Makers of small relays and valves wind coils automatically and then tin the terminal pins by hand at an open pot. That costs an operator per winder, and the pins come out uneven. They need an automatic soldering gantry machine that stands at the winder's right, takes each coil as it comes, pushes its pins to one length, fluxes and dip-tins them, and delivers the coils at the front. The solder surface must be clean at every dip. At a stop or power failure no coil may drop and nothing may sink. Gloves and hand tools need a place at the front that does not open into the electrical space.

The winder's table is 790 mm above the floor. It offers one coil at a time, lying level, 12 mm side upright, pins to the left. The coil's plain end is 41 mm outside our cabinet's left side, its centre 976 mm above the floor and 300 mm behind our front.

The maker is a special-machine builder with machining, sheet-metal, welding, printing and assembly shops, and local suppliers for castings, mouldings, extrusions, springs, coatings and electronics.

| Item | Target or limit |
|---|---|
| Volume | 30 machines a year |
| Cost to build | 30,000 euros at most |
| Coil | 12 x 20 x 26 mm, pins 5 mm, 0.1 kg at most |
| Payload of soldering head | 0.5 kg |
| Rate | one coil every 5 s, 4,000 h a year |
| Pushing pins home | 60 N a coil |
| Tinned length | at least 2.5 mm; none within 1 mm of the bobbin |
| Solder | lead-free, up to 500 °C, ready in 45 min |
| Size | 1,600 wide, 850 deep, 1,550 high |
| Gap to winder | 25 mm at most |
| Mass | 330 kg at most |
| Supply | 220 V single phase, 2,600 W; air at 0.5 MPa |

**Design reasoning**

**1. Five seconds a coil means working in fours**

A head that visits pick-up, flux, pot and delivery travels about 1,070 mm sideways and 450 mm up and down. At 500 and 150 mm/s that is 2.1 + 3.0 = 5.1 s, before any dwell. One coil at a time therefore fails. Four at a time gives 20 s a batch, and 4 x 0.1 kg stays inside the 0.5 kg payload. The coils stand in a row at 50 mm pitch, front to back, so the stations can be narrow and lie side by side.

**2. Collecting, pressing and soldering run in parallel**

- A small tower at the left collects single coils. Its arm swings from level to plumb, which turns the pins down.
- A low shuttle carries four nests from the tower, under a press, to the gantry.
- The gantry head takes all four to flux, solder and a belt conveyor, which drops them into the front tray. A reject bin stands beside the belt.

Letting the gantry head fetch from the winder would save the tower, but would add four trips to every batch. An arm cycle is about 2.3 s, so loading takes 9.2 s. Shuttle moves (2 s), press (1.2 s) and pick-up (1.3 s) bring it to about 14 s, leaving 6 s for acceleration and settling.

**3. Two beams, because dip depth is the product**

The moving head is estimated at 12 kg. On one 50 x 20 mm aluminium beam, with the row 275 mm to one side, the 32 N m would twist the beam enough to drop the coils about 0.6 mm. With a beam on each side, 550 mm apart, each carries 59 N over 705 mm and sags about 59 x 705³ / (48 x 69,000 x 33,300) = 0.19 mm. Each has a size 15 miniature rail in a milled groove.

**4. The loaded axes: what they need and what they get**

| Axis | Needs | Gets |
|---|---|---|
| Traverse | 12 kg x 5 m/s² = 60 N, plus seal drag | 3.5 N m / 23.9 mm = 146 N, rated at 143 N |
| Lift | about 4 kg, 40 N | 0.64 N m x 2π / 5 mm x 0.9 = 720 N |
| Tilt | about 0.6 N m with the row level | 0.55 / 2 x 3 = 0.8 N m |
| Transfer | about 3.5 kg x 3 m/s² = 10 N | 0.6 N m / 15.9 mm = 38 N |
| Swing | 78 N cylinder thrust x 60 mm = 4.7 N m, plus about 0.6 for weight | 5.7 N m |
| Press | 4 x 60 = 240 N | 32 mm bore: 400 N, 300 after friction |

The traverse uses a belt. A 12 x 5 screw would need 6,000 rpm for 500 mm/s, and at 800 mm long it whirls near 2,300. The belt runs behind the rear beam, clear of the stations. Its pull is 310 mm off the head's middle, so 60 N gives 18.6 N m of yaw, or 18.6 / (2 x 0.076) = 122 N on each block, against a rating of 6.37 kN.

The lift uses a ball screw, which sets the height finely; the motor's brake holds it there. Its servo stands in line above it and sets the machine's height, 1,382 mm. A smaller motor would lift the load; this one shares its drive type with the traverse.

Cost decides the rest. Transfer, shuttle, tilt and swing get steppers. Press, flux cup, reach, wiper and grippers need only two positions and get air cylinders.

**5. Pins of one length, dipped to one depth**

The nests are 13 x 21 mm for a 12 x 20 bobbin, with a sloped mouth. Below each is a slot whose floor lies 5 mm under the nest floor. The press seats the bobbins and the slot floor levels the pins. A 3 mm rubber pad shares the force.

The head's 190 mm jaws carry sponge pads, so small differences between bobbins do not leave one loose. A probe on the head ends 3 mm above the pin tips. When it touches solder, the pins are 3 mm deep and 2 mm stay dry, whatever the bath's level. The head tilts from -30 to 99 degrees so the last drop can run off the pins.

Flux is pumped over a weir in a rising cup, so the weir sets its level.

**6. A pot that hot tin does not eat**

Molten lead-free solder dissolves stainless steel, so crucible and wiper blade are titanium. The crucible is one bent 1.5 mm sheet with welded ends, in the bed of a cast-iron heater block. The bath is 54.5 mm wide between its walls, 270 long and 44 deep, and holds under 5 kg. Two heaters, 750 W each at 230 V, give about 1,370 W on the 220 V supply. They bring solder and block to 500 °C in about 1.4 MJ / 1,370 W = 17 min before losses.

The crucible's long walls slope up to a crest and down to a lip over a dross bin. A hinged blade dips 3 mm, pushes the dross up the slope and over the left crest, then rests on the right slope out of the solder.

**7. Cabinet and table**

The frame is welded from 50 x 50 x 2 steel tube. Bolted aluminium profile needs no paint but costs more. A 15 mm steel table, its top level with the winder's at 790 mm, carries every station. Its gantry dowel holes are reamed through the feet, so the feet are the jig. The left side carries no fittings; mains, air and main switch are on the right. Two boxed recesses in the front doors take gloves and tools. Their corners are welded shut before coating, since the bend reliefs would leave holes of about 3 mm into the electrical space.

**8. Holding on when the power goes**

Lift, tilt and swing have power-off brakes. Pilot check valves hold the press, the arm's reach and the flux cup; without them the reach could sink 40 mm and the cup 10 mm when their air is dumped. The valves of reach and cup must rest with both raised, or the last air drives them down. With the lower port of each valve fed at rest, press and cup rise but the reach goes down, so its two tubes must be swapped at the valve before release. Air trapped at 0.5 MPa then holds the reach up with 2 x 50 mm² x 0.5 = 50 N against about 5 N of weight, and the cup with 2 x 78 mm² x 0.5 = 78 N against about 3 N. Hand bleeds on the check plates, behind the left door, let the trapped air out for service. The gripper valves are fed ahead of the dump valve through a check valve, so the jaws stay shut. The stop button drops both contactors and the dump valve through a safety relay.

**9. Cables**

The head's chain bends at 36 mm radius. Its motor and encoder cables are at most 4.8 mm across, 7.5 diameters, bought for 10 million cycles. At 720,000 batches a year that is about 14 years in the chain. The tilt motor's cable also flexes in its free loop to the lift, four times a batch. There 10 million cycles last about 3.5 years, so the loop needs a wider bend or a planned change of cable.

**Making, at 30 sets a year**

- Most brackets, plates and beams: 6061 milled from bar and anodised. Casting patterns for so many shapes would not pay back.
- Doors, panels, trays and bins: laser-cut and folded, with no tooling of their own.
- Idlers, sleeves, shafts and drums: turned.
- Bought: motors, guides, screw, belts, cylinders, grippers, valves, heaters, chains and controls.

**Assembly**

1. Weld and coat the frame; fit feet and castors.
2. Build the electrical panel on the bench; screw it in; fit the table.
3. Mount conveyor, shuttle, press, flux station, pot and wiper.
4. Set posts and beams on their dowels; fit rails and drive; build up the head.
5. Build the tower on the bench and set it on its posts.
6. Fit the operator box; wire, pipe and test the stop circuit; set in the bins and hang the doors. Solder and flux are filled in on site.

For service the traverse servo lifts out with its plate once the chain tray and belt are off, the crucible lifts off its heaters once the wiper blade, bath probe and earth leads are off, and the doors lift off their pins after two screws.

**Check against the brief**

| Target | Verdict |
|---|---|
| 30 a year | met: no process needs tooling for a larger run |
| Cost | not costed: the parts list, with guard and hood, has still to be priced against 30,000 euros; steppers, two-position cylinders, belts, bar stock and tube frame serve it |
| Coil and winder position | met: table at 790 mm; jaws reach 56 mm past the left side at 976 mm and take 15 mm of the coil; depth range 238 to 403 mm |
| Payload 0.5 kg | met; tilt is the tightest, 0.6 of 0.8 N m |
| 5 s a coil | estimated 14 s of moves in 20 s; to be tested. Life at 4,000 h a year, or 2.88 million coils, is not shown: it has to be worked out from the makers' ratings for the arm's cylinder, gripper, valves and belts |
| 60 N a coil | met: 300 / 4 = 75 N |
| Tinned length | 3 mm set, 2 mm dry; to be tested, as is drop-free tinning |
| Clean solder surface | to be tested |
| 500 °C, 45 min | 17 min before losses; to be tested |
| Size | 1,448 x 732 x 1,382 mm without guard and hood; to be checked once they are drawn |
| Gap to winder | met: levelling pads stand out 16 mm |
| Mass | 290 kg, estimated, without guard and hood; to be weighed with both on |
| 2,600 W | to be tested: the heaters draw 1,370 W, and servos and supplies deliver up to 600 and 506 W; with their own losses, all at full output could pass 2,600 W, which the cycle should not reach; if it does, the heaters must be held back while the axes run |
| Air at 0.5 MPa | met: forces above are at this pressure |
| Nothing drops at a stop | missed in part: with the cylinders at their ends the coils stay held, lift, tilt, swing and press stay put, and trapped air holds up the flux cup with 78 N against 3 N, but the last air can drive the arm's reach down 40 mm. Once its two tubes are swapped at the valve, trapped air holds it up with 50 N against 5 N. A stop in mid-stroke is to be tested |
| Place for gloves and tools | met: two recesses in the front doors, their corners welded shut toward the electrical space |

Weak spots, of which I accept only the first:

- Transfer, shuttle, tilt and swing run open loop; a lost step shows only at the home sensor.
- The tower's thickest cable bends at 7.2 diameters, up to 2.88 million times a year, and is a wearing part. A continuous-flex type with a rated life must still be specified.
- The belt idlers are smooth, so the belts' tooth tips run on them and wear. They are too small for that and must become toothed ones.
- The swing has under 10% in hand if the arm's cylinder stalls, and that on an estimated weight. The arm must be weighed and the stall tried; if the motor slips, the cylinder needs a lower pressure.

The gravest is a miss: the need for a guard and a fume hood over the table is missed. Before release the machine must get an interlocked guard, wired into the safety relay, that lets the arm reach the winder and the coil tray be emptied without a stop, and a hood with extraction; both have to fit in the 168 mm of height and 40 kg still free, and the fan adds to the power to be tested. The model has neither yet, and its two tubes to the arm's reach are still to be swapped.

design.py (build123d, millimetres) builds the pieces and their assembly, and ends with product, the parts list, where each made piece names the folder of its shop programs. Its other words: bodies: what moves as one, the first standing still; joins: how the copies of a body hold; joints: a tree, each at 0 in the pose drawn; stops: copies that meet at the end of a range; couples: gears, screws, belts and cables; followers: pushed along until they touch; cables: drawn only; order: each copy with the way it comes from, and how far; show: about six seconds of the product at work; slings: cloth or cord fast to two bodies; yearly: how many are made in a year; spec: the ratings, loads, sizes and flows of such a product; drives: what moves each axis; tools: tool points with their payload; tolerances: datums, sizes and fits that matter, by piece. Part 1 of 7:

FILE: design.py
"""Automatic dip-soldering gantry machine for coil terminals."""

import math
from functools import cache
from typing import NamedTuple

from build123d import *


TOP, UNDER, FRONT, REAR, LEFT, RIGHT = (0, 0, 1), (0, 0, -1), (0, -1, 0), (0, 1, 0), (-1, 0, 0), (1, 0, 0)
STANDING, HANGING = (Align.CENTER, Align.CENTER, Align.MIN), (Align.CENTER, Align.CENTER, Align.MAX)
CUT = Mode.SUBTRACT

# ---------------------------------------------------------------- standard faces

PITCH = {3: 0.5, 4: 0.7, 5: 0.8, 6: 1, 8: 1.25, 10: 1.5, 12: 1.75, 16: 2}  # ISO 261, coarse
CLEARANCE = {3: 3.4, 4: 4.5, 5: 5.5, 6: 6.6, 8: 9, 12: 13}  # ISO 273, medium, but fine for M12
COUNTERBORE = {3: 6.5, 4: 8, 5: 10, 6: 11}
CAP_HEAD = {3: (5.5, 2.5), 4: (7, 3), 5: (8.5, 4), 6: (10, 5), 8: (13, 6)}  # ISO 4762: head, key
BUTTON_HEAD = {3: (5.7, 2), 4: (7.6, 2.5), 5: (9.5, 3), 6: (10.5, 4), 8: (14, 5)}  # ISO 7380: head, key
NUT = {5: (8, 4.7), 6: (10, 5.2), 12: (18, 10.8), 16: (24, 14.8)}  # ISO 4032: across flats, height
THIN_NUT = {8: (13, 4), 10: (16, 5), 20: (26, 6)}  # ISO 4035, and the lock nut of an M20 bulkhead
WASHER_T = 1.6  # ISO 7089 M6
SPRING_WASHER = (5.3, 11, 0.5)  # DIN 137 B M5, pressed flat
WAVE_WASHER = (15.3, 18.6, 0.25, 1)  # for a 19 bearing: inside, outside, sheet, working height at 25 N
POST_DOWEL, SHOE_DOWEL, SMALL_DOWEL, HINGE_PIN, DOWEL_IN = (6, 16), (4, 35), (4, 20), (6, 50), 8  # ISO 2338, and how deep they are pressed
CLINCH = {3: (4.2, 6.3, 1.5), 4: (5.4, 7.9, 2)}  # self-clinching nut: hole, body, height
KEY, KEY_SINK = (5, 16), 3  # DIN 6885 A for a 14 shaft: square, long
O_RING, O_RING_SEAT = (6, 1), 0.75  # bore and cord; squeezed by a quarter
CIRCLIP_GROOVE = (23, 1.1)  # DIN 472 for a 22 bore
BEARING = {"6900": (10, 13.8, 22, 6), "6800": (10, 12.9, 19, 5), "698": (8, 11.5, 19, 6), "7000": (10, 15.6, 26, 8)}  # bore, inner ring, outside, width
NEMA23, NEMA23_L, NEMA23_HOLES, NEMA23_PILOT, NEMA23_EAR = 56.4, 56, 47.14, 38.1, 5
NEMA17, NEMA17_L, NEMA17_HOLES, NEMA17_PILOT = 42, 48, 31, 22
END_CAP, STEPPER_BRAKE, TILT_BRAKE, GEARBOX_L = 10, 38, 30, 50  # lengths: a stepper's end caps, the brakes of sizes 23 and 17, a planetary gearbox
SERVO, SERVO_HOLES, SERVO_PILOT, SERVO_EAR, SERVO_SHAFT = 60, 49.5, 50, 7, 14  # 60 mm servo flange, holes on a 70 circle
SHAFT_L, FLAT = 30, 0.5  # motor shafts, and the depth of the flat for a set screw
PORT = 9.73  # G1/8
PANEL_HOLE = 22.3  # push buttons to IEC 60947-5-1
FAN, FAN_T, FAN_HOLES = 120, 25, 105
SENSOR_D, SENSOR_L, SENSOR_GAP = 8, 40, 1.5  # inductive sensor M8 x 1, set at half of its range; most targets are aluminium
BUFFER = 10  # rubber buffer, across and high
REED = (4, 4, 22)  # cylinder switch
PLAY = 0.03  # between the moving parts of a bought unit
TIGHT, SLIP, PILOT_PLAY = 0.01, 0.02, 0.04  # a press seat is under size; a slip fit and the seat of a motor's pilot are over size
LEAD_IN = 0.5  # the chamfer at the mouth of a seat
FINE = {8: 1, 10: 1.25}  # pitches of the sensors and of the floating joint


class Guide(NamedTuple):
    """A miniature profile rail and its long block."""
    width: float
    height: float
    pitch: float
    sink: float
    top: float
    gap: float
    block_w: float
    block_l: float
    steel_l: float
    holes: tuple
    deep: float


MINI15 = Guide(15, 10, 40, 4.5, 16, 4, 32, 58.8, 43.4, (25, 25), 4)
MINI9 = Guide(9, 6.5, 20, 3.5, 10, 2, 20, 39.9, 29.9, (16, 15), 3)

# HTD belts: the back lies outside the pitch line, the pulley's rim inside it
BELT_BACK, BELT_LAND, FINE_LAND = 1.1, 0.57, 0.38  # lands of the 5 and the 3 mm pitch
BELT_T = BELT_BACK + BELT_LAND
WIDE_BELT, NARROW_BELT, BELT_GROOVE = 12, 9, 1.5  # a clamp's groove is shallower than the belt is thick
TOOTH_GAP = (5, 3.2, 2.2)  # a clamp's grooves for the teeth of HTD 5M: pitch, wide, deep
PULLEY_FLANGE, PULLEY_HUB = 1.5, 7
TRAVERSE_TEETH, SMALL_TEETH, TILT_TEETH, TILT_HUBS = 30, 20, (16, 48), (16, 30)
TRAVERSE_R, SMALL_R = (teeth * 5 / math.tau for teeth in (TRAVERSE_TEETH, SMALL_TEETH))
TILT_RS = [teeth * 3 / math.tau for teeth in TILT_TEETH]
IDLER_W, IDLER_OFF, IDLER_SEAT = 16, 9, -6.5  # width; mounting face and bearing shoulder from the belt's middle
IDLER_TOP = IDLER_SEAT + 2 * BEARING["6900"][3]
SLEEVE_TOP = IDLER_TOP + 0.1  # the screw clamps the sleeve, and its washer retains the inner rings
CHAIN_PITCH, CHAIN_H, CHAIN_BAR = 36, 20, 1.5  # drag chain; it bends on a radius of one pitch
HEAD_CHAIN_W, TOWER_CHAIN_W, DIVIDERS = 56, 36, (20, 13, 6, -1, -15.5)  # dividers part power, brake, encoder, stepper, sensor and air lines
FLEX_D, BRAKE_FLEX_D, FLEX_OUT = 4.8, 4, 1.5  # the head's continuous-flex cables, and how far outside the chain's middle line they lie

# ---------------------------------------------------------------- the work

COIL, PIN_L = (12, 20, 26), 5  # the bobbin that nests and jaws are made for, and its pins
HELD, DIP = 11, 3  # the head's jaws take so much of its top; the pins go so deep into flux and solder

# ---------------------------------------------------------------- cabinet

WIDTH, TABLE_Z, TABLE_T = 1400, 790, 15
DEPTH = 700
TUBE, TUBE_WALL, TUBE_R, VENT = 50, 2, 3, 5
SILL_Z, PAD_T = 88, 12
SILL_TOP, TOP_RAIL_Z = SILL_Z + TUBE, TABLE_Z - TABLE_T - PAD_T - TUBE
LEG_X, LEG_YS = (WIDTH - TUBE) / 2, (TUBE / 2, DEPTH - TUBE / 2)
FOOT_PLATE, CASTOR_OFF, CASTOR_HOLES, CASTOR = (90, 160, 15), (35, 100), 48, (56, 30, 36, 71)  # castor: wheel, tread, trail, height
SHEET, HEAVY_SHEET, FOLD = 1.5, 2, 20
DOOR_GAP = 2
DOOR_W, DOOR_H = WIDTH / 2 - TUBE - 1.5 * DOOR_GAP, TOP_RAIL_Z - SILL_TOP - 2 * DOOR_GAP
DOOR_X, DOOR_Z = (DOOR_W + DOOR_GAP) / 2, (SILL_TOP + TOP_RAIL_Z) / 2
DOOR_SCREW_X, DOOR_SCREW_Z, LUG_T = 308, 699, 12
DOOR_PIN_X, DOOR_PIN_Y = 205, 12
RECESS_W, RECESS_D = 257, 75
RECESSES = ((-324.5, 325, 276), (157, 316, 260))  # x, z, height
HANDLE_XS, HANDLE_Z, HANDLE, HANDLE_CUT, HANDLE_SCREWS = (-462, -187, 187, 462), 627, (112, 40), (94, 34), 105
FAN_X, FAN_Z, GUARD, GUARD_T = 517, 230, 124, 11
GRILLE_D, GRILLE_W, GRILLE_HUB, GRILLE_RINGS, SPOKE_PITCH = 132, 116, 32, range(60, 20, -7), 6  # the frame cuts the round window off on four sides
MAGNET = (16, 4.5, 8)  # pot magnet with an M5 stud: across, high, stud
BUSH_D, MEMBRANE = 50, 2
TABLE_HOLES = {"tower": (-502, 85), "gantry": (-490, 610), "pot": (93, 540), "box": (560, 215), "wiper": (570, 400)}  # cable ways
BUSH_RINGS = ((0, 1), (9, 6), (17.5, 12))  # radius and number of a bush's ports
BUSH_WAYS = {  # the ports that are pierced, each to the size of its cable
    "tower": {0: 4, 1: 3, 4: 4, 5: 4, 6: 4, 7: 3, 9: 3, 13: 3, 14: 5, 16: 5, 17: 4, 18: 3},
    "gantry": {0: 4, 2: 3, 3: 2, 4: 4, 5: 3, 6: 3, 7: 5, 9: BRAKE_FLEX_D, 10: FLEX_D, 11: FLEX_D, 12: FLEX_D, 13: 2.5, 14: 3, 15: 5, 16: 6, 17: 6, 18: 6},
    "pot": {1: 2, 4: 3, 7: 2.5, 8: 2.5, 9: 3, 10: 3, 11: 3, 12: 4, 13: 4, 14: 3, 15: 4, 16: 4, 17: 3, 18: 8},
    "box": {7: 3, 8: 3, 13: 5, 17: 5},
    "wiper": {8: 3, 12: 3, 16: 4, 17: 4},
}

# ---------------------------------------------------------------- control gear

PANEL, PANEL_Y, PANEL_Z = (1200, 520), 653, 420
PANEL_BAR, PANEL_BAR_ZS = (30, 10), (180, 660)
DIN_L, DIN_X, DIN_ZS = 560, 290, (600, 230)  # top-hat rail 35 x 7.5 to IEC 60715
TERMINALS, TERMINAL_PITCH = 64, 6.2
MODULES = {"Earth leakage breaker": ((36, 85, 75), (530,)), "Circuit breaker": ((36, 80, 75), (490, 450)), "Contactor": ((45, 78, 90), (400, 350)),
           "Safety relay": ((22.5, 100, 115), (310,)), "Temperature controller": ((45, 90, 100), (270,)), "Thermal cutout": ((22.5, 90, 100), (230,)),
           "PLC": ((150, 90, 85), (135,)), "Level relay": ((22.5, 90, 100), (40,))}  # size, places along the rail
DRIVE_Z, LUG_H, DEVICE_LUG_T = 415, 10, 2
DEVICES = {"Servo drive": ((50, 160, 140), (530, 460)), "Stepper drive": ((34, 110, 76), (380, 325, 270, 215)), "Control supply": ((97, 159, 30), (110,)),
           "Stepper supply": ((97, 159, 40), (-10,)), "Solid state relay": ((50, 80, 70), (-110,))}
BOARD, BOARD_XZ, STANDOFF = (150, 80, 1.6), (-120, 600), 10
BOARD_HOLE, BOARD_HOLES = 3.2, [(x, y) for x in (-70, 0, 70) for y in (-35, 35)]
BOARD_CHANNELS, BOARD_INPUT_X, BOARD_SUPPLY_X, BOARD_TERMINAL_Y = [side * (13 + 14 * k) for side in (-1, 1) for k in range(4)[::side]], -41, 17, 34
VALVES, VALVE_PITCH, MANIFOLD_XZ, AIR_UNIT_XZ = 6, 20, (-400, 540), (-400, 330)
PRESS_VALVE, CHECKED_VALVES, PILOT_CHECK = 3, (2, 3, 4), 20  # the valves of reach, press and flux cup stand on plates with pilot check valves
SWITCH_YZ, INLET_YZ, AIR_INLET_YZ = (520, 600), (560, 200), (480, 200)
LINK_XY = (-590, 440)  # in the floor, since the left side docks flat against the winder
EARTH_BAR, EARTH_BAR_XZ, EARTH_WAYS, EARTH_STUD = (110, 10, 10), (470, 285), 9, 16

# ---------------------------------------------------------------- gantry

BEAM_YS = (45, 595)
MID_Y = sum(BEAM_YS) / 2
BEAM_X0, BEAM_X1, BEAM_W, BEAM_T, BEAM_Z = -370, 385, 50, 20, 946
BEAM_TOP = BEAM_Z + BEAM_T
REGISTER, REGISTER_PLAY, BLOCK_PLAY = 1, 0.05, 0.15  # grooves locate the rails on the beams and the shoes on the blocks: deep, and over size
TRAVERSE_Z = BEAM_TOP - REGISTER
POST_T, POST_SCREWS, GANTRY_FOOT = 25, 30, (85, 22)
GUSSET_T, GANTRY_GUSSET = 12, ((0, 0), (58, 0), (58, 20), (14, 97), (0, 97))
FOOT_SCREWS, FOOT_DOWELS, DOWEL = ((26, -16), (61, 16)), ((26, 16), (61, -16)), (6, 30)
POST_DOWEL_XY = (-5, 0)
TRAVERSE_RAIL, TRAVERSE = 735, (-305, 274)
SPARE_HOLE_XS = (-302, -282, 302, 322)
STOP_TOP, BUFFER_Z, LEFT_STOP_T, RIGHT_STOP_T = 991, 984, 15, 10
BELT_Y, BELT_Z, DRIVE_X, IDLER_X = 654, 992, -400, 410
REAR_BEAM_BACK, LUG_BACK, DRIVE_LUG, IDLER_LUG = 632, 690, (-366, -326), (340, 448)
GEARBOX_PILOT, GEARBOX_HOLES = 40, 36.8  # 60 mm planetary gearbox: M5 on a 52 circle
DRIVE_PLATE, DRIVE_PLATE_HOLES = (-436, 64, 8), ((-347, 651), (20, 34))  # from, wide, thick; middle and pitches of its screws
IDLER_SLIDE, JACK_BLOCK_X = (-40, 22, 36), 354  # from, to, wide
TRAVERSE_SENSOR_XS, TRAVERSE_SENSOR_Y = (-306, -270, 343), 624  # limit, home, limit; a limit trips 16 or more before the buffers
TRAY_TOP, TRAY_W, TRAY_SCREW_XS = 1012, 60, (-356, -336, 360, 430)
CHAIN_Y, CHAIN_BEND_X, HEAD_CHAIN = 662, 254, (18, 7)  # links in the lower and the upper run

# ---------------------------------------------------------------- head

HEAD_X, BLOCK_PITCH = 33, 76
SHOE_Z, SHOE_L, SHOE_T, SHOE_OUT, SHOE_IN = TRAVERSE_Z + MINI15.top - REGISTER, 136, 20, -23, 45
UPRIGHT_Z, UPRIGHT_W, UPRIGHT_T, UPRIGHT_FOOT, UPRIGHT_HOLES = SHOE_Z + SHOE_T, 88, 15, 20, (52, 1118)
UPRIGHT_IN = SHOE_OUT + UPRIGHT_T
SHOE_DOWELS, SHOE_DOWEL_IN, BRIDGE_DOWELS = (102, -19), 10, 28  # pitch and place across the shoe, depth; pitch under the bridge
BRIDGE_Z, BRIDGE_T = 1181, 16
BRIDGE_TOP = BRIDGE_Z + BRIDGE_T
LIFT_MOTOR_Z, LIFT_MOTOR_L, LIFT_CAP, BRACKET_WALL, BRACKET_TOP, BRACKET_SEAT = 1260, 122, 18, 9, 10, 4
LIFT, LIFT_RAIL, LIFT_BLOCK_Z = (-45, 55), 174, 1095
LIFT_BEAM_Z, LIFT_BEAM_W, LIFT_BEAM_T, LIFT_END_T, LIFT_END_H = 1055, 56, 20, 14, 41
LIFT_BEAM_TOP, LIFT_END_Y = LIFT_BEAM_Z + LIFT_BEAM_T, UPRIGHT_IN + MINI15.top
TIE_X, TIE_W, TIE_T, TIE_START = 27, 24, 14, 27
SCREW_D, SCREW_LEAD, SCREW_SHOULDER_Z, SCREW_TOP_Z, NUT_D, NUT_HOLES = 12, 5, 1168, 1222, 24, 22.6
HOUSING_D, HOUSING_FLANGE, HOUSING_FLANGE_T, HOUSING_HOLES, HOUSING_LIP = 34, 52, 6, 29, 21
COUPLING_Z, COUPLING = 1225, (32, 40)
TILT_X, TILT_Z, TILT = -47, 975, (-30, 99)
HANGER_PITCH, HANGER_T = 240, 12
HANGER = ((87, 80), (34, 80), (34, 50), (-16, 10), (-16, -16), (39, -16), (39, 12), (55, 28), (87, 28))
TILT_BELT, TILT_CENTRES, TILT_BELT_ANGLE, TILT_BELT_Y, TILT_TAKE_UP = 252, 76.5, 42, 461, 2  # the motor slides so far each way to tension the belt
TILT_MOTOR = (TILT_CENTRES * math.cos(math.radians(TILT_BELT_ANGLE)), TILT_CENTRES * math.sin(math.radians(TILT_BELT_ANGLE)))
CRADLE, STUB_IN, STUB_OUT = (40, HANGER_PITCH - HANGER_T - 2, 16), 16, 35
GRIPPER, GRIPPER_HOLES, GRIPPER_PORTS, JAW_STROKE, PINION_D = (40, 56, 22), 40, ((-11, -8), (-11, 8)), 4, 8
FINGER_X, FINGER_HOLE_Z, JAW_T, JAW_TOP, JAW_TIP, HEAD_JAW_L, ARM_JAW_L = 7.5, -30, 5, -24, -54, 190, 26
PAD = (3, 14)  # the pads stand 17 apart when open and would shut to 9, so they bear on the bobbin before the fingers end their stroke
PIN_DROP = CRADLE[2] / 2 - JAW_TIP + COIL[2] - HELD + PIN_L  # from the tilt axis to the tips of the pins
PROBE_XY, PROBE_L, TILT_SENSOR_X = (14, -107), PIN_DROP - DIP - CRADLE[2] / 2, 17  # the probe meets the solder when the pins are deep enough
CLAMP_TEETH = {"traverse": 9, "shuttle": 6, "transfer": 6}
CLAMP_L = {name: teeth * TOOTH_GAP[0] + 2 for name, teeth in CLAMP_TEETH.items()}

# ---------------------------------------------------------------- tower

TOWER_X, TOWER_W, TOWER_Z, TOWER_T, TOWER_Y0, TOWER_Y1 = -583, 140, 1144, 16, 15, 560
TOWER_TOP = TOWER_Z + TOWER_T
TOWER_POST_PITCH, TOWER_POST_YS, TOWER_POST_AF, TOWER_POST_L, TOWER_STUD = 90, (35, 540), 20, 324, (80, 20)  # stud: length, in the post
TRANSFER, TRANSFER_RAIL, TRANSFER_Y, TRANSFER_MOTOR_Y, TRANSFER_IDLER_Y = (-20, 145), 250, 168, 45, 520  # depths
TRANSFER_PLATE_Z, TRANSFER_PLATE = TOWER_Z - MINI15.top, (-62, 110, 64, 10)  # from, to, deep, thick
SWING_X, SWING_Z, SWING_PLATE, SWING_PLATE_Y, SWING_SENSOR = -586, 1036, (70, 12, 988), 186, (22, -38)  # plate: wide, thick, lower edge
ARM_ANGLE, SWING = 58, (-32, 58)  # the arm stands so far from plumb
ARM_Y, ARM_T, ARM_OFF, ARM_TIP, REACH = 207, 14, 60, -130, 40
ARM = ((-16, 16), (-16, -16), (28, -16), (38, -58), (82, -58), (82, 80), (56, 80), (38, 16))
SWING_MOTOR_L, KEYWAY = GEARBOX_L + NEMA23_L + STEPPER_BRAKE, SERVO_SHAFT / 2 + 2.3  # DIN 6885: the hub's keyway, from the axis
TWIN, TWIN_BASE, TWIN_HOLES, TWIN_PLATE = (42, 17), 46, 32, 8  # twin-rod cylinder of 10 bore
ADAPTER_T, ARM_GRIPPER_Y = 8, 51
TOWER_CHAIN_X, TOWER_CHAIN_Y, TOWER_CHAIN = -491, 330, (5, 3)
SENSOR_PLUG, MOTOR_PLUG = (22, 10, 26), (14, 10, 32)
END_STOP, END_STOP_W, END_BUFFER_Z = ((0, 17), (0, 28), (-34, 28), (-34, 0), (-14, 0), (-14, 17)), 16, 22.5  # reaches over the rail's end
ANCHOR, GIB = (10, 36, 14), (12, CLAMP_L["transfer"], 14)  # the transfer belt lies between them

# ---------------------------------------------------------------- shuttle and press

SHUTTLE, SHUTTLE_RAIL, SHUTTLE_BASE, SHUTTLE_FOOT = (-204, 6), 290, (-640, -262, 42, 26), (60, 11)  # base: from, to, wide, high
SHUTTLE_TOP = TABLE_Z + SHUTTLE_FOOT[1] + SHUTTLE_BASE[3]
SHUTTLE_FOOT_XS, SHUTTLE_PULLEY_XS, SHUTTLE_BELT_Y, SHUTTLE_BRACKET = (-582, -312), (-660, -260), 355, (60, 12, 66, 21)  # bracket: wide, thick, high, toe
NEST_X, NEST_Z, NEST_BAR = -330, SHUTTLE_TOP + MINI15.top, (35, 200, 20)
NESTS, NEST_PITCH, NEST = 4, 50, (COIL[0] + 1, COIL[1] + 1, 8)
NEST_RELIEF, NEST_LEAD_IN, PIN_SLOT = 4, (1.5, 30), (8, 18)  # lobes for the bobbin's corners; wide and angle
SHUTTLE_PULLEY_Z = NEST_Z - SMALL_R - BELT_BACK
FLAG_H, SENSOR_BLOCK, SHUTTLE_SENSOR_Z = 48, (32, 15, 40), 822
PRESS_X, PRESS_STROKE, PRESS_CYLINDER, PRESS_HOLES, PRESS_ROD = -396, 125, (49, 179), 32.5, 16  # holes to ISO 21287
PRESS_TRAVEL = 120  # between the stops, which the slide meets before the piston meets its covers
PRESS_RESERVE = (PRESS_STROKE - PRESS_TRAVEL) / 2
PRESS_PLATE_X, PRESS_PLATE_T, PRESS_PLATE_Z, PRESS_PLATE_TOP, PRESS_CAP = -430, 15, 955, 1188, (74, 60, 13)
PRESS_PLATE = ((-35, 0), (190, 0), (190, 85), (110, 85), (35, 160), (35, PRESS_PLATE_TOP - PRESS_PLATE_Z), (-35, PRESS_PLATE_TOP - PRESS_PLATE_Z))
PRESS_COLUMN, PRESS_COLUMN_Y, PRESS_FOOT = (20, 80, 235), 470, (85, 15)
PRESS_GUSSET = ((0, 0), (-58, 0), (-58, 30), (-18, 143), (0, 143))
PRESS_RAIL, PRESS_BLOCK_Z, PRESS_SLIDE_Z = 228, 990, 900
PRESS_SLIDE, SLIDE_PLATE, PRESS_TOOL = (20, 60, 60), (8, 60, 107.5), (20, 190, 17)  # thick, wide, high
PRESS_PAD_T = 3  # shares the force among four coils; over empty nests it stops 1 below their height
JOINT_Z, JOINT = 1008, (32, 40)
JOINT_STUD = PRESS_SLIDE_Z + PRESS_SLIDE[2] - 12 - JOINT_Z
PRESS_SHOULDER = JOINT_Z + JOINT[1] + THIN_NUT[10][1] - PRESS_PLATE_TOP - PRESS_CAP[2]
DOG_Z, DOG, PRESS_STOP, UPPER_STOP_Z = 977, (-18, 8, 17, 22), (-12.5, 22.5, 12, 22), 1137  # from and to, from the middle of their plates; thick, high
STRADDLE, STOP_SCREWS = 4, 14  # dog and stops reach so far round their plates; pitch of their screws
STOP_BOLT, STOP_BOLT_X = (35, 4, 4), 16  # M6: thread, head, urethane cap

# ---------------------------------------------------------------- conveyor, flux, solder

CONVEYOR_X, CONVEYOR_IN, CONVEYOR_SIDE, CONVEYOR_Y, CONVEYOR_Z = -168, 48, (15, 380, 56), 290, 860
DRUM_PITCH, DRUM_Z, DRUM, CONVEYOR_BELT = 340, 895, (35, 34), (32, 1.5)
CROWN = (16, 0.6)  # the drums are straight over this width and so much smaller at their edges, to keep the belt in the middle
BED, CROSS_BAR, CROSS_BAR_PITCH = (290, 12), (20, 12), 360
CONVEYOR_LEG_YS, CONVEYOR_FOOT, CONVEYOR_LEG_T = (165, 440), (52, 56, 18), 20
CONVEYOR_LEG = ((0, 0), (-52, 0), (-52, 10), (-18, 74), (-18, 82), (0, 82))
GEAR_MOTOR, GEAR_MOTOR_HOLES, GEAR_MOTOR_PILOT, DRUM_BORE = (36, 36), 28, (16, 2), (6, 15)
PARTS_TRAY, PARTS_TRAY_XY = (199, 107, 60), (-135.5, 68.5)
REJECT_BIN, REJECT_BIN_XY = (49, 200, 84), (-101.5, 320)
FLUX_X, FLUX_Y, FLUX_BASE, FLUX_BRACKET_T = 2.5, 285, (71, 310, 12), 12
FLUX_BRACKET = ((-8.5, 0), (35.5, 0), (35.5, 78), (-68.5, 78), (-68.5, 46), (-8.5, 46))
DECK_Z = TABLE_Z + FLUX_BASE[2] + FLUX_BRACKET[2][1]
TAB, TAB_Z, TAB_XS = (11, 4, 34), 855, (-50, 26)
FLUX_CYLINDER_X, FLUX_STROKE, CUP, CUP_X, CUP_WELL, PUMP_XY = -21, 10, (48, 196, 20), -36, (18, 186, 10), (18, 340)
WEIR_T, WEIR_DROP, GUTTER_W = 2, 2, 8  # the flux runs over the weir, so its level is the weir's
GUTTER_X = TILT_X + CUP_WELL[0] / 2 + WEIR_T + GUTTER_W / 2
FLUX_TANK, FLUX_TANK_X, CUP_INLET_Y, CUP_OUTLET_Y = (46, 290, 38), 14, 398, 242
POT_X, POT_Y, POT, BARRIER_T = 221.5, 305, (105, 350, 99), 12
POT_Z = TABLE_Z + BARRIER_T
POT_TOP = POT_Z + POT[2]
RIM_Z, RIM = POT_TOP + 1, (108, 40)  # the rims clear the casing, so that the crucible lies on its heaters
SOLDER_Z = 903.5  # the level of the bath, 4.5 under the crests; 4.6 kg of Sn99.3Cu0.7, which is filled on site like the flux
CRUCIBLE_Z, CRUCIBLE_L, CRUCIBLE_WALL = 858, 270, (28, 40.5)  # the wall's middle from the axis, and its height
CREST, LIP, BEACH_ANGLE = 44, 61, 30  # from the axis: each wall slopes up to a crest, and down to a lip over the dross bin
CREST_Z = CRUCIBLE_WALL[1] + (CREST - CRUCIBLE_WALL[0]) * math.tan(math.radians(BEACH_ANGLE))
CRUCIBLE_HALF = ((CRUCIBLE_WALL[0], SHEET / 2), CRUCIBLE_WALL, (CREST, CREST_Z), (LIP, CREST_Z - (LIP - CREST) * math.tan(math.radians(BEACH_ANGLE))))  # the sheet's middle line
CRUCIBLE_SIDE = ((28.75, -2), (28.75, 38), (39, 44), (54, 44), (54, 46), (46, 53.5))  # its right half
HEATER_BLOCK, HEATER_BED, HEATER, HEATER_PITCH, POT_SCREWS = (66, 268, 25), (58, 3), (10, 260), 32, 160  # the crucible lies in the bed
HEATER_Z, SPACER_D, LINER_POCKET = CRUCIBLE_Z + HEATER_BED[1] - HEATER_BLOCK[2], 16, (80, 275)
THERMOCOUPLE_Z, THERMOCOUPLE_NECK, LEAD_WAY_Z = 852, 53, 872  # the neck brings its hexagon outside the casing
RIM_STUDS, BATH_PROBE = (38, 460), (25, 12, 30)  # pitch and place; the bath's thermocouple reaches forward, up and down from its stud
POT_BRACKET, POT_BRACKET_X = (62, 10, 56, 30, 13), 231  # wide, thick, high; its toe
WIRING_BOX, WIRING_BOX_Z, WIRING_BOX_HOLES = (76, 50, 36), 880, 86
DROSS_BIN, DROSS_BIN_XS, BIN_STOP = (42, 350, 96), (145.5, 298), (43, 18, 11)
BIN_HANDLE, BIN_HANDLE_Z = (5, 56, 22), 840  # wire, pitch, reach
WIPER, WIPER_X, WIPER_RAIL, WIPER_Z, WIPER_PLATE = (-68, 22), 435, 132, 900, (318, 502, 60, 12)  # plate: from, to, wide, thick
WIPER_TOP = WIPER_Z + WIPER_PLATE[3]
WIPER_STAND_X, WIPER_STAND_T, WIPER_FOOT = 400, 20, (75, 60, 12)
WIPER_STAND = ((-65, 0), (0, 0), (0, 48), (90, 80), (90, 98), (-28, 98), (-28, 68), (-65, 23))
WIPER_SLIDE, WIPER_ROD, WIPER_ROD_PITCH, WIPER_ROD_Z, BLADE_HOLDER = (30, 50, 24), (10, 200), 32, 930, (10, 220, 16)
ROD_GROOVE, ROD_STOP_X = (11, 7), 10  # wide, and its roof over the pin; the screws that set the blade's depth
BLADE_LIFT = math.degrees(math.acos(WIPER_ROD[0] / 2 / math.hypot(ROD_GROOVE[1], WIPER_SLIDE[0] / 2)) - math.atan2(WIPER_SLIDE[0] / 2, ROD_GROOVE[1]))
BLADE_Z, BLADE_YS = SOLDER_Z - 3, (173, 429)  # it skims the bath, rides up the slope and drops the dross over the left crest; it rests on the right slope, out of the solder
WIPER_CYLINDER_X, WIPER_CYLINDER_Z, WIPER_CYLINDER, WIPER_BRACKET, WIPER_PORTS = 495, 938, (115, 32, 24), (16, 48, 38), (25, 80)
WIPER_TIP = WIPER_X + WIPER_SLIDE[0] / 2 - 8 - WIPER_CYLINDER_X

# ---------------------------------------------------------------- operator box

BOX_X, BOX = 591, (278, 260, 76)
BOX_TOP = TABLE_Z + BOX[2]
BOX_HOLE_XS, BOX_HOLE_Z = (587, 692), 828
TOUCH_XY, TOUCH, TOUCH_CUT, SCREEN = (558, 115), (160, 130, 6), (136, 106), (116, 88)
STOP_XY, START_XYS = (687, 50), ((677, 170), (677, 215))


# ---------------------------------------------------------------- places and patterns

def grid(a, b):
    """The corners of a rectangle a by b; two points if one side is 0."""
    return [(u, v) for u in sorted({-a / 2, a / 2}) for v in sorted({-b / 2, b / 2})]


def spots(side, level, pattern=((0, 0),), about=(0, 0)):
    """Places on a face that looks to that side; the pattern is in the two other axes, in the order x, y, z."""
    axis = [abs(v) for v in side].index(1)
    points = [[about[0] + u, about[1] + v] for u, v in pattern]
    return [Plane(p[:axis] + [level] + p[axis:], z_dir=side).location for p in points]


def aimed(origin, z, x):
    return Plane(origin, x_dir=x, z_dir=z).location


def on(places, *local):
    """The local places, carried by each of the places."""
    return [place * spot for place in places for pattern in local for spot in pattern]


def sunk(places, depth):
    return [place * Pos(0, 0, -depth) for place in places]


def seen(place, places):
    """The places in the coordinates of a piece."""
    return [place.inverse() * other for other in places]


def turned(x, y, z):
    """A place on the front of the cabinet, and the same on its back."""
    return [Pos(x, y, z), Pos(-x, DEPTH - y, z) * Rot(0, 0, 180)]


def rail_holes(guide, length):
    count = int((length - 12) // guide.pitch) + 1
    return spots(TOP, guide.height, [((k - (count - 1) / 2) * guide.pitch, 0) for k in range(count)])


def end_stops(travel, carriage):
    """Beyond both ends of a rail, facing a carriage of that length."""
    return [Rot(0, 0, angle) * Pos(-(travel[1] - travel[0] + carriage) / 2 - BUFFER, 0, 0) for angle in (0, 180)]


def port(number):
    """A port of a cable bush, from its middle."""
    ports = [Vector(radius, 0).rotate(Axis.Z, 360 * k / count) for radius, count in BUSH_RINGS for k in range(count)]
    return round(ports[number].X, 1), round(ports[number].Y, 1)


def chain_holes(links):
    """The screws in the end links of a drag chain: lower run, upper run."""
    return [spots(TOP, side * CHAIN_PITCH - CHAIN_H / 2 + CHAIN_BAR, grid(0, 16), ((0.5 - count) * CHAIN_PITCH, 0)) for side, count in zip((-1, 1), links)]


def idler_screw(place):
    return [place * Pos(0, 0, SLEEVE_TOP + WASHER_T)]


def hub_screw(place, belt, hub):
    return place * aimed((hub / 2, 0, -belt / 2 - 1 - PULLEY_FLANGE - PULLEY_HUB / 2), RIGHT, TOP)


def twin_ports(stroke):
    return [aimed((TWIN[0] / 2, 0, z), RIGHT, REAR) for z in (14, 22 + stroke)]


def twin_switches(stroke):
    return [Pos((REED[0] - TWIN[0]) / 2, y, z) for y, z in ((-4.5, 15), (4.5, 20 + stroke))]


def tooth_gaps(name):
    """Where a belt clamp has the grooves for the belt's teeth."""
    return [(k - (CLAMP_TEETH[name] - 1) / 2) * TOOTH_GAP[0] for k in range(CLAMP_TEETH[name])]


def box_sides(place, size, t):
    return [place * Pos(side * (size[0] - t) / 2, 0, 0) for side in (-1, 1)]


# Cabinet
LEG_AT = [Pos(x, y, SILL_Z) for y in LEG_YS for x in (-LEG_X, LEG_X)]
FOOT_PLATE_AT = [leg * Pos(0, 0, -FOOT_PLATE[2] / 2) * turn for leg, turn in zip(LEG_AT, (Rot(0, 0, 0), Rot(0, 180, 0), Rot(180, 0, 0), Rot(0, 0, 180)))]
CASTOR_AT = [Pos(side * (LEG_X - CASTOR_OFF[0]), y, SILL_Z - FOOT_PLATE[2]) * Rot(0, 0, -90 if side < 0 else 0)
             for y in (LEG_YS[0] + CASTOR_OFF[1], LEG_YS[1] - CASTOR_OFF[1]) for side in (-1, 1)]
LEVELLER_AT = sunk(LEG_AT, SILL_Z)
SILL_AT = turned(0, TUBE / 2, SILL_Z + TUBE / 2)
CROSS_TUBE_AT = [Pos(x, DEPTH / 2, z + TUBE / 2) * Rot(0, 0, 90) for x, z in ((-LEG_X, SILL_Z), (LEG_X, SILL_Z), (0, TOP_RAIL_Z))]
TOP_RAIL_AT = turned(0, TUBE / 2, TOP_RAIL_Z + TUBE / 2)
END_RAIL_AT = [Pos(side * LEG_X, DEPTH / 2, TOP_RAIL_Z + TUBE / 2) * Rot(0, 0, side * 90) for side in (-1, 1)]
PAD_AT = [Pos(x, y, TOP_RAIL_Z + TUBE) for y in LEG_YS for x in (-LEG_X, 0, LEG_X)]
TABLE_AT = Pos(0, DEPTH / 2, TABLE_Z - TABLE_T)
FLOOR_AT = Pos(0, DEPTH / 2, SILL_TOP)
SIDE_PANEL_AT = [Pos(side * WIDTH / 2, DEPTH / 2, DOOR_Z) for side in (-1, 1)]
DOOR_AT = [Pos(side * DOOR_X, 0, DOOR_Z) for side in (-1, 1)]
REAR_PANEL_AT = [turned(side * DOOR_X, 0, DOOR_Z)[1] for side in (-1, 1)]
DOOR_SCREW_SPOTS = spots(FRONT, 0, grid(2 * DOOR_SCREW_X, 0), (0, DOOR_SCREW_Z - DOOR_Z))
DOOR_PINS = spots(TOP, SILL_TOP - DOOR_Z, grid(2 * DOOR_PIN_X, 0), (0, DOOR_PIN_Y))
LUG_AT = on(DOOR_AT + REAR_PANEL_AT, [Pos(spot.position) * Pos(0, SHEET, 0) for spot in DOOR_SCREW_SPOTS])
MAGNET_AT = on(REAR_PANEL_AT, spots(FRONT, SHEET + MAGNET[1], about=(0, DOOR_SCREW_Z - DOOR_Z)))
LUG_AT += on(REAR_PANEL_AT, [Pos(0, SHEET + MAGNET[1], DOOR_SCREW_Z - DOOR_Z)])
RECESS_AT = [Pos(x, SHEET + RECESS_D, z) for x, z, _ in RECESSES]
HANDLE_AT = [turned(x, 0, HANDLE_Z)[back] for back in (0, 1) for x in HANDLE_XS]
GUARD_AT, FAN_AT = aimed((FAN_X, 0, FAN_Z), FRONT, RIGHT), aimed((FAN_X, SHEET, FAN_Z), REAR, RIGHT)
BUSH_AT = {name: Pos(*xy, TABLE_Z) for name, xy in TABLE_HOLES.items()}
DOOR_PIN_AT = on(DOOR_AT + REAR_PANEL_AT, DOOR_PINS)

# Control gear
PANEL_AT = Pos(0, PANEL_Y, PANEL_Z)
PANEL_BAR_AT = [Pos(0, PANEL_Y + HEAVY_SHEET, z) for z in PANEL_BAR_ZS]
DIN_AT = [Pos(DIN_X, PANEL_Y, z) for z in DIN_ZS]
MODULE_AT = {name: [Pos(x, PANEL_Y, DIN_ZS[0]) for x in xs] for name, (_, xs) in MODULES.items()}
DEVICE_AT = {name: [Pos(x, PANEL_Y, DRIVE_Z) for x in xs] for name, (_, xs) in DEVICES.items()}
MANIFOLD_AT, AIR_UNIT_AT = (Pos(x, PANEL_Y, z) for x, z in (MANIFOLD_XZ, AIR_UNIT_XZ))
MANIFOLD_HOLES, AIR_UNIT_HOLES = (spots(FRONT, -DEVICE_LUG_T, grid(pitch, 0)) for pitch in (VALVES * VALVE_PITCH + 30, 130))
CHECK_VALVE_SPOT = aimed((-VALVES * VALVE_PITCH / 2 - 10, -14, 20), LEFT, TOP)
BOARD_AT = aimed((BOARD_XZ[0], PANEL_Y - STANDOFF, BOARD_XZ[1]), FRONT, RIGHT)
STANDOFF_AT = on([BOARD_AT], spots(TOP, -STANDOFF, BOARD_HOLES))
SWITCH_AT, INLET_AT, AIR_INLET_AT = (aimed((WIDTH / 2, *yz), RIGHT, REAR) for yz in (SWITCH_YZ, INLET_YZ, AIR_INLET_YZ))
LINK_AT = aimed((*LINK_XY, SILL_TOP), UNDER, RIGHT)
EARTH_BAR_AT = Pos(EARTH_BAR_XZ[0], PANEL_Y, EARTH_BAR_XZ[1])
TABLE_EARTH_AT = aimed((600, 100, TABLE_Z - TABLE_T), UNDER, RIGHT)
EARTH_AT = (spots(TOP, SILL_TOP + SHEET, about=(560, 400))  # floor, doors, rear panels
            + spots(REAR, SHEET, grid(2 * DOOR_X, 0), (0, 540)) + spots(FRONT, DEPTH - SHEET, grid(2 * DOOR_X, 0), (0, 420))[::-1])

# Gantry: the gussets of the front posts point outward, those of the rear posts to the right
GANTRY_FOOT_AT = [Pos(x, y, TABLE_Z) * Rot(0, 0, 180 if x < 0 and y == BEAM_YS[0] else 0) for y in BEAM_YS for x in (BEAM_X0 + POST_T / 2, BEAM_X1 - POST_T / 2)]
POST_AT = sunk(GANTRY_FOOT_AT, -GANTRY_FOOT[1])
POST_H = BEAM_Z - TABLE_Z - GANTRY_FOOT[1]
GANTRY_GUSSET_AT = on(POST_AT, [Pos(POST_T / 2, 0, 0)])
DOWEL_AT = on(GANTRY_FOOT_AT, spots(TOP, -12, FOOT_DOWELS))
POST_DOWEL_AT = on(POST_AT, spots(UNDER, 0, about=POST_DOWEL_XY)) + on(POST_AT, spots(TOP, POST_H, about=POST_DOWEL_XY))
BEAM_AT = [Pos(0, y, BEAM_Z) for y in BEAM_YS]
TRAVERSE_RAIL_AT = [Pos(BEAM_X1 - TRAVERSE_RAIL / 2, y, TRAVERSE_Z) for y in BEAM_YS]
TRAVERSE_BLOCK_AT = [Pos(HEAD_X + side * BLOCK_PITCH / 2, y, TRAVERSE_Z) for y in BEAM_YS for side in (-1, 1)]
LEFT_STOP_AT, RIGHT_STOP_AT = [Pos(BEAM_X1 - TRAVERSE_RAIL, y, BEAM_TOP) for y in BEAM_YS], [Pos(BEAM_X1, y, BEAM_Z) for y in BEAM_YS]
TRAVERSE_BUFFER_AT = [at for y in BEAM_YS for side, x in ((RIGHT, BEAM_X1 - TRAVERSE_RAIL), (LEFT, BEAM_X1)) for at in spots(side, x, about=(y, BUFFER_Z))]
GEARBOX_AT, TRAVERSE_PULLEY_AT, TRAVERSE_IDLER_AT = Pos(DRIVE_X, BELT_Y, BEAM_TOP), Pos(DRIVE_X, BELT_Y, BELT_Z), Pos(IDLER_X, BELT_Y, BELT_Z)
KEY_AT = TRAVERSE_PULLEY_AT * aimed((KEY_SINK - SERVO_SHAFT / 2, 0, -6), LEFT, TOP)
IDLER_SLIDE_AT, IDLER_SLIDE_T = Pos(IDLER_X, BELT_Y, BEAM_TOP), BELT_Z - IDLER_OFF - BEAM_TOP
JACK_BLOCK_AT = Pos(JACK_BLOCK_X, BELT_Y, BEAM_TOP)
TRAY_AT = Pos((DRIVE_PLATE[0] + IDLER_LUG[1]) / 2, LUG_BACK + HEAVY_SHEET - TRAY_W / 2, TRAY_TOP)
HEAD_CHAIN_AT = Pos(CHAIN_BEND_X, CHAIN_Y, TRAY_TOP + CHAIN_H / 2 + CHAIN_PITCH)

# Head: each end has its +y toward the middle
END_AT = [Pos(HEAD_X, BEAM_YS[0], 0), Pos(HEAD_X, BEAM_YS[1], 0) * Rot(0, 0, 180)]
SHOE_AT = on(END_AT, [Pos(0, 0, SHOE_Z)])
UPRIGHT_AT = on(END_AT, [Pos(0, SHOE_OUT + UPRIGHT_T / 2, UPRIGHT_Z)])
SHOE_DOWEL_AT = on(END_AT, spots(TOP, UPRIGHT_Z, grid(SHOE_DOWELS[0], 0), (0, SHOE_DOWELS[1])))
BRIDGE_DOWEL_AT = on(UPRIGHT_AT[:1], spots(TOP, BRIDGE_Z - UPRIGHT_Z, grid(BRIDGE_DOWELS, 0)))
LIFT_RAIL_AT = on(END_AT, [aimed((0, UPRIGHT_IN, BRIDGE_Z - 1 - LIFT_RAIL / 2), REAR, TOP)])
LIFT_BLOCK_AT = on(END_AT, [aimed((0, UPRIGHT_IN, LIFT_BLOCK_Z), REAR, TOP)])
LIFT_END_AT = on(END_AT, [Pos(0, LIFT_END_Y + LIFT_END_T / 2, LIFT_BEAM_TOP)])
LIFT_BUFFER_AT = on(END_AT, spots(TOP, UPRIGHT_Z, about=(0, LIFT_END_Y + LIFT_END_T / 2))) + on(END_AT, spots(UNDER, BRIDGE_Z, about=(0, LIFT_END_Y + LIFT_END_T / 2)))
TIE_AT, LIFT_BEAM_AT, NUT_AT, BALL_SCREW_AT, BRIDGE_AT, MOTOR_BRACKET_AT = (Pos(HEAD_X, MID_Y, z) for z in (SHOE_Z, LIFT_BEAM_Z, LIFT_BEAM_TOP, SCREW_SHOULDER_Z, BRIDGE_Z, BRIDGE_TOP))
HOUSING_TOP = 2 * BEARING["7000"][3]
LIFT_MOTOR_AT, COUPLING_AT = aimed((HEAD_X, MID_Y, LIFT_MOTOR_Z), UNDER, FRONT), Pos(HEAD_X, MID_Y, COUPLING_Z)
HEAD_BACK, BELT_FRONT = BEAM_YS[1] - SHOE_OUT, BELT_Y - TRAVERSE_R - BELT_BACK
BELT_BRACKET_AT, BELT_CLAMP_AT, BELT_CLAMP_T = Pos(HEAD_X, HEAD_BACK, BELT_Z), Pos(HEAD_X, BELT_FRONT, BELT_Z), 7
CHAIN_BRACKET_AT = Pos(HEAD_X, (HEAD_BACK + LUG_BACK) / 2, TRAY_TOP + 2 * CHAIN_PITCH - HEAVY_SHEET)
CRADLE_AT = Pos(TILT_X, MID_Y, TILT_Z)
HANGER_AT = [CRADLE_AT * Pos(0, side * HANGER_PITCH / 2, 0) for side in (-1, 1)]
STUB_AT = [CRADLE_AT * aimed((0, side * CRADLE[1] / 2, 0), (0, side, 0), RIGHT) for side in (-1, 1)]
TILT_BEARING_AT = sunk(STUB_AT, -1)
TILT_MOTOR_AT = HANGER_AT[1] * aimed((TILT_MOTOR[0], -HANGER_T / 2, TILT_MOTOR[1]), REAR, RIGHT)
TILT_PULLEY_AT = [aimed((TILT_X + u, TILT_BELT_Y, TILT_Z + v), REAR, RIGHT) for u, v in (TILT_MOTOR, (0, 0))]
TILT_BELT_AT = TILT_PULLEY_AT[1] * Rot(0, 0, -TILT_BELT_ANGLE)
PROBE_AT = CRADLE_AT * aimed((*PROBE_XY, -CRADLE[2] / 2), UNDER, RIGHT)
BULKHEAD_AT = [BRIDGE_AT * Pos(UPRIGHT_W / 2 - 6, y, BRIDGE_T) for y in (-60, -44)]
FITTING_AT = on(BULKHEAD_AT, [Pos(0, 0, -BRIDGE_T) * Rot(180, 0, 0)])

# Tower
TOWER_POST_AT = [Pos(TOWER_X + side * TOWER_POST_PITCH / 2, y, TABLE_Z) for y in TOWER_POST_YS for side in (-1, 1)]
TOWER_PLATE_AT = Pos(TOWER_X, (TOWER_Y0 + TOWER_Y1) / 2, TOWER_Z)
TOWER_STUD_AT = sunk(TOWER_POST_AT, TOWER_STUD[1] - TOWER_STUD[0] - TOWER_POST_L)
TOWER_NUT_AT = sunk(TOWER_POST_AT, TABLE_Z - TOWER_Z + NUT[12][1]) + sunk(TOWER_POST_AT, TABLE_Z - TOWER_TOP)
TRANSFER_RAIL_AT = [aimed((TOWER_X + side * TOWER_POST_PITCH / 2, TRANSFER_Y + sum(TRANSFER) / 2, TOWER_Z), UNDER, REAR) for side in (-1, 1)]
TRANSFER_BLOCK_AT = on(TRANSFER_RAIL_AT, [Pos(-sum(TRANSFER) / 2, 0, 0)])
TRANSFER_STOP_AT = on(TRANSFER_RAIL_AT[:1], end_stops(TRANSFER, TRANSFER_PLATE[2]))
TRANSFER_MOTOR_AT = aimed((TOWER_X, TRANSFER_MOTOR_Y, TOWER_TOP), UNDER, REAR)
TRANSFER_PULLEY_AT, TRANSFER_IDLER_AT = (aimed((TOWER_X, y, TOWER_Z - IDLER_OFF), UNDER, REAR) for y in (TRANSFER_MOTOR_Y, TRANSFER_IDLER_Y))
TRANSFER_PLATE_AT = Pos(TOWER_X, TRANSFER_Y, TRANSFER_PLATE_Z)
ANCHOR_AT = Pos(TOWER_X - SMALL_R - BELT_BACK, TRANSFER_Y - 8, TRANSFER_PLATE_Z)
GIB_AT = ANCHOR_AT * Pos(BELT_T, 0, 0)
SWING_PLATE_AT = Pos(SWING_X, SWING_PLATE_Y, SWING_Z)
SWING_MOTOR_AT = aimed((SWING_X, SWING_PLATE_Y, SWING_Z), REAR, LEFT)

ARM_AT = Pos(SWING_X, ARM_Y, SWING_Z) * Rot(0, ARM_ANGLE, 0)
SWING_SHAFT_AT = ARM_AT * aimed((0, SWING_PLATE_Y - ARM_Y, 0), REAR, LEFT)
SWING_KEY_AT = ARM_AT * aimed((0, 0, SERVO_SHAFT / 2 - KEY_SINK), TOP, REAR)
ARM_GRIPPER_AT = ARM_AT * Pos(ARM_OFF, ARM_GRIPPER_Y, ARM_TIP - JAW_TIP)
REACH_AT = ARM_AT * aimed((ARM_OFF, (ARM_T + TWIN[1]) / 2, ARM_TIP - JAW_TIP + ADAPTER_T + TWIN_PLATE + TWIN_BASE + REACH), UNDER, LEFT)
TOWER_CHAIN_AT = Pos(TOWER_CHAIN_X, TOWER_CHAIN_Y, TRANSFER_PLATE_Z + CHAIN_H / 2 + CHAIN_PITCH) * Rot(0, 0, 90)
TOWER_BRACKET_AT = Pos(TOWER_X + TOWER_W / 2, TOWER_CHAIN_Y + (0.5 - TOWER_CHAIN[1]) * CHAIN_PITCH, TRANSFER_PLATE_Z + 2 * CHAIN_PITCH)
SENSOR_PLUG_AT, MOTOR_PLUG_AT = Pos(-565, 110, 1234) * Rot(0, -32, 0), Pos(-517, 55, 1120) * Rot(0, 35, 0)  # they hang in their leads

GRIPPER_AT = [CRADLE_AT * Pos(0, 0, -CRADLE[2] / 2), ARM_GRIPPER_AT]
FINGER_AT = on(GRIPPER_AT, [Rot(0, 0, 0), Rot(0, 0, 180)])
JAW_AT = on(FINGER_AT, [Pos(FINGER_X, 0, JAW_TIP)])
GRIPPER_VALVE_AT = [at * Pos(*xy, height) * Rot(0, 0, angle) for at, height, angle in zip(GRIPPER_AT, (CRADLE[2], ADAPTER_T), (0, 180)) for xy in GRIPPER_PORTS]
GRIPPER_SWITCH = aimed((0, (GRIPPER[1] - REED[0]) / 2, -5), RIGHT, TOP)
O_RING_AT = on(GRIPPER_AT, spots(TOP, O_RING[1] / 2 - O_RING_SEAT, GRIPPER_PORTS))

# Shuttle
SHUTTLE_BASE_AT = Pos((SHUTTLE_BASE[0] + SHUTTLE_BASE[1]) / 2, MID_Y, TABLE_Z + SHUTTLE_FOOT[1])
SHUTTLE_FOOT_AT = [Pos(x, MID_Y, TABLE_Z) for x in SHUTTLE_FOOT_XS]
SHUTTLE_RAIL_AT, SHUTTLE_BLOCK_AT, NEST_AT = Pos(NEST_X + sum(SHUTTLE) / 2, MID_Y, SHUTTLE_TOP), Pos(NEST_X, MID_Y, SHUTTLE_TOP), Pos(NEST_X, MID_Y, NEST_Z)
SHUTTLE_STOP_AT = on([SHUTTLE_RAIL_AT], end_stops(SHUTTLE, NEST_BAR[0]))
SHUTTLE_BRACKET_AT = [Pos(x, SHUTTLE_BELT_Y + IDLER_OFF, TABLE_Z) for x in SHUTTLE_PULLEY_XS]
SHUTTLE_PULLEY_AT, SHUTTLE_IDLER_AT = (aimed((x, SHUTTLE_BELT_Y, SHUTTLE_PULLEY_Z), FRONT, RIGHT) for x in SHUTTLE_PULLEY_XS)
SHUTTLE_MOTOR_AT = SHUTTLE_PULLEY_AT * Pos(0, 0, -IDLER_OFF - SHUTTLE_BRACKET[1])
SHUTTLE_CLAMP_AT = Pos(NEST_X, SHUTTLE_BELT_Y, NEST_Z)
FLAG_AT = NEST_AT * Pos(0, -NEST_BAR[1] / 2, NEST_BAR[2])
NEST_XYS = [(0, (k - (NESTS - 1) / 2) * NEST_PITCH) for k in range(NESTS)]
SENSOR_BLOCK_AT = Pos(NEST_X, MID_Y - NEST_BAR[1] / 2 + 20, TABLE_Z)

# Press
PRESS_FOOT_AT = Pos(PRESS_PLATE_X - PRESS_PLATE_T, PRESS_COLUMN_Y, TABLE_Z)
PRESS_COLUMN_AT = PRESS_FOOT_AT * Pos(-PRESS_COLUMN[0] / 2, 0, PRESS_FOOT[1])
PRESS_GUSSET_AT = PRESS_FOOT_AT * Pos(-PRESS_COLUMN[0], 0, PRESS_FOOT[1])
PRESS_PLATE_AT = Pos(PRESS_PLATE_X - PRESS_PLATE_T / 2, MID_Y, PRESS_PLATE_Z)
PRESS_RAIL_AT, PRESS_BLOCK_AT = (aimed((PRESS_PLATE_X, MID_Y, z), RIGHT, TOP) for z in (PRESS_PLATE_TOP - 2 - PRESS_RAIL / 2, PRESS_BLOCK_Z))
PRESS_CAP_AT, JOINT_AT, PRESS_TOOL_AT = (Pos(PRESS_X, MID_Y, z) for z in (PRESS_PLATE_TOP, JOINT_Z, PRESS_SLIDE_Z))
PRESS_CYLINDER_AT = PRESS_CAP_AT * Pos(0, 0, PRESS_CAP[2])
JOINT_NUT_AT = [Pos(PRESS_X, MID_Y, z) * Rot(0, 0, 90) for z in (JOINT_Z + JOINT[1], PRESS_SLIDE_Z + PRESS_SLIDE[2])]
PRESS_PORTS = [aimed((PRESS_CYLINDER[0] / 2, 0, z), RIGHT, way) for z, way in ((9, TOP), (PRESS_CYLINDER[1] - 9, UNDER))]
PRESS_SWITCHES = [Pos(0, (PRESS_CYLINDER[0] - REED[0]) / 2, z) for z in (27 + PRESS_RESERVE, 27 + PRESS_RESERVE + PRESS_TRAVEL)]
SLIDE_PLATE_AT = Pos(PRESS_PLATE_X + MINI15.top + SLIDE_PLATE[0] / 2, MID_Y, PRESS_SLIDE_Z)
DOG_AT = SLIDE_PLATE_AT * Pos(0, -SLIDE_PLATE[1] / 2, DOG_Z - PRESS_SLIDE_Z)
PRESS_STOP_AT = [PRESS_PLATE_AT * Pos(0, PRESS_PLATE[0][0], z - PRESS_PLATE_Z) for z in (DOG_Z - PRESS_STOP[3], UPPER_STOP_Z)]
PRESS_DOWEL_AT = on(PRESS_STOP_AT + [DOG_AT], spots(FRONT, 0, about=(0, PRESS_STOP[3] / 2)))
STOP_NUT_AT = PRESS_STOP_AT[1] * aimed((STOP_BOLT_X, -PRESS_STOP[2] / 2, 0), UNDER, RIGHT)
STOP_BOLT_AT = STOP_NUT_AT * Pos(0, 0, UPPER_STOP_Z - DOG_Z - DOG[3] - PRESS_TRAVEL - sum(STOP_BOLT[1:]))
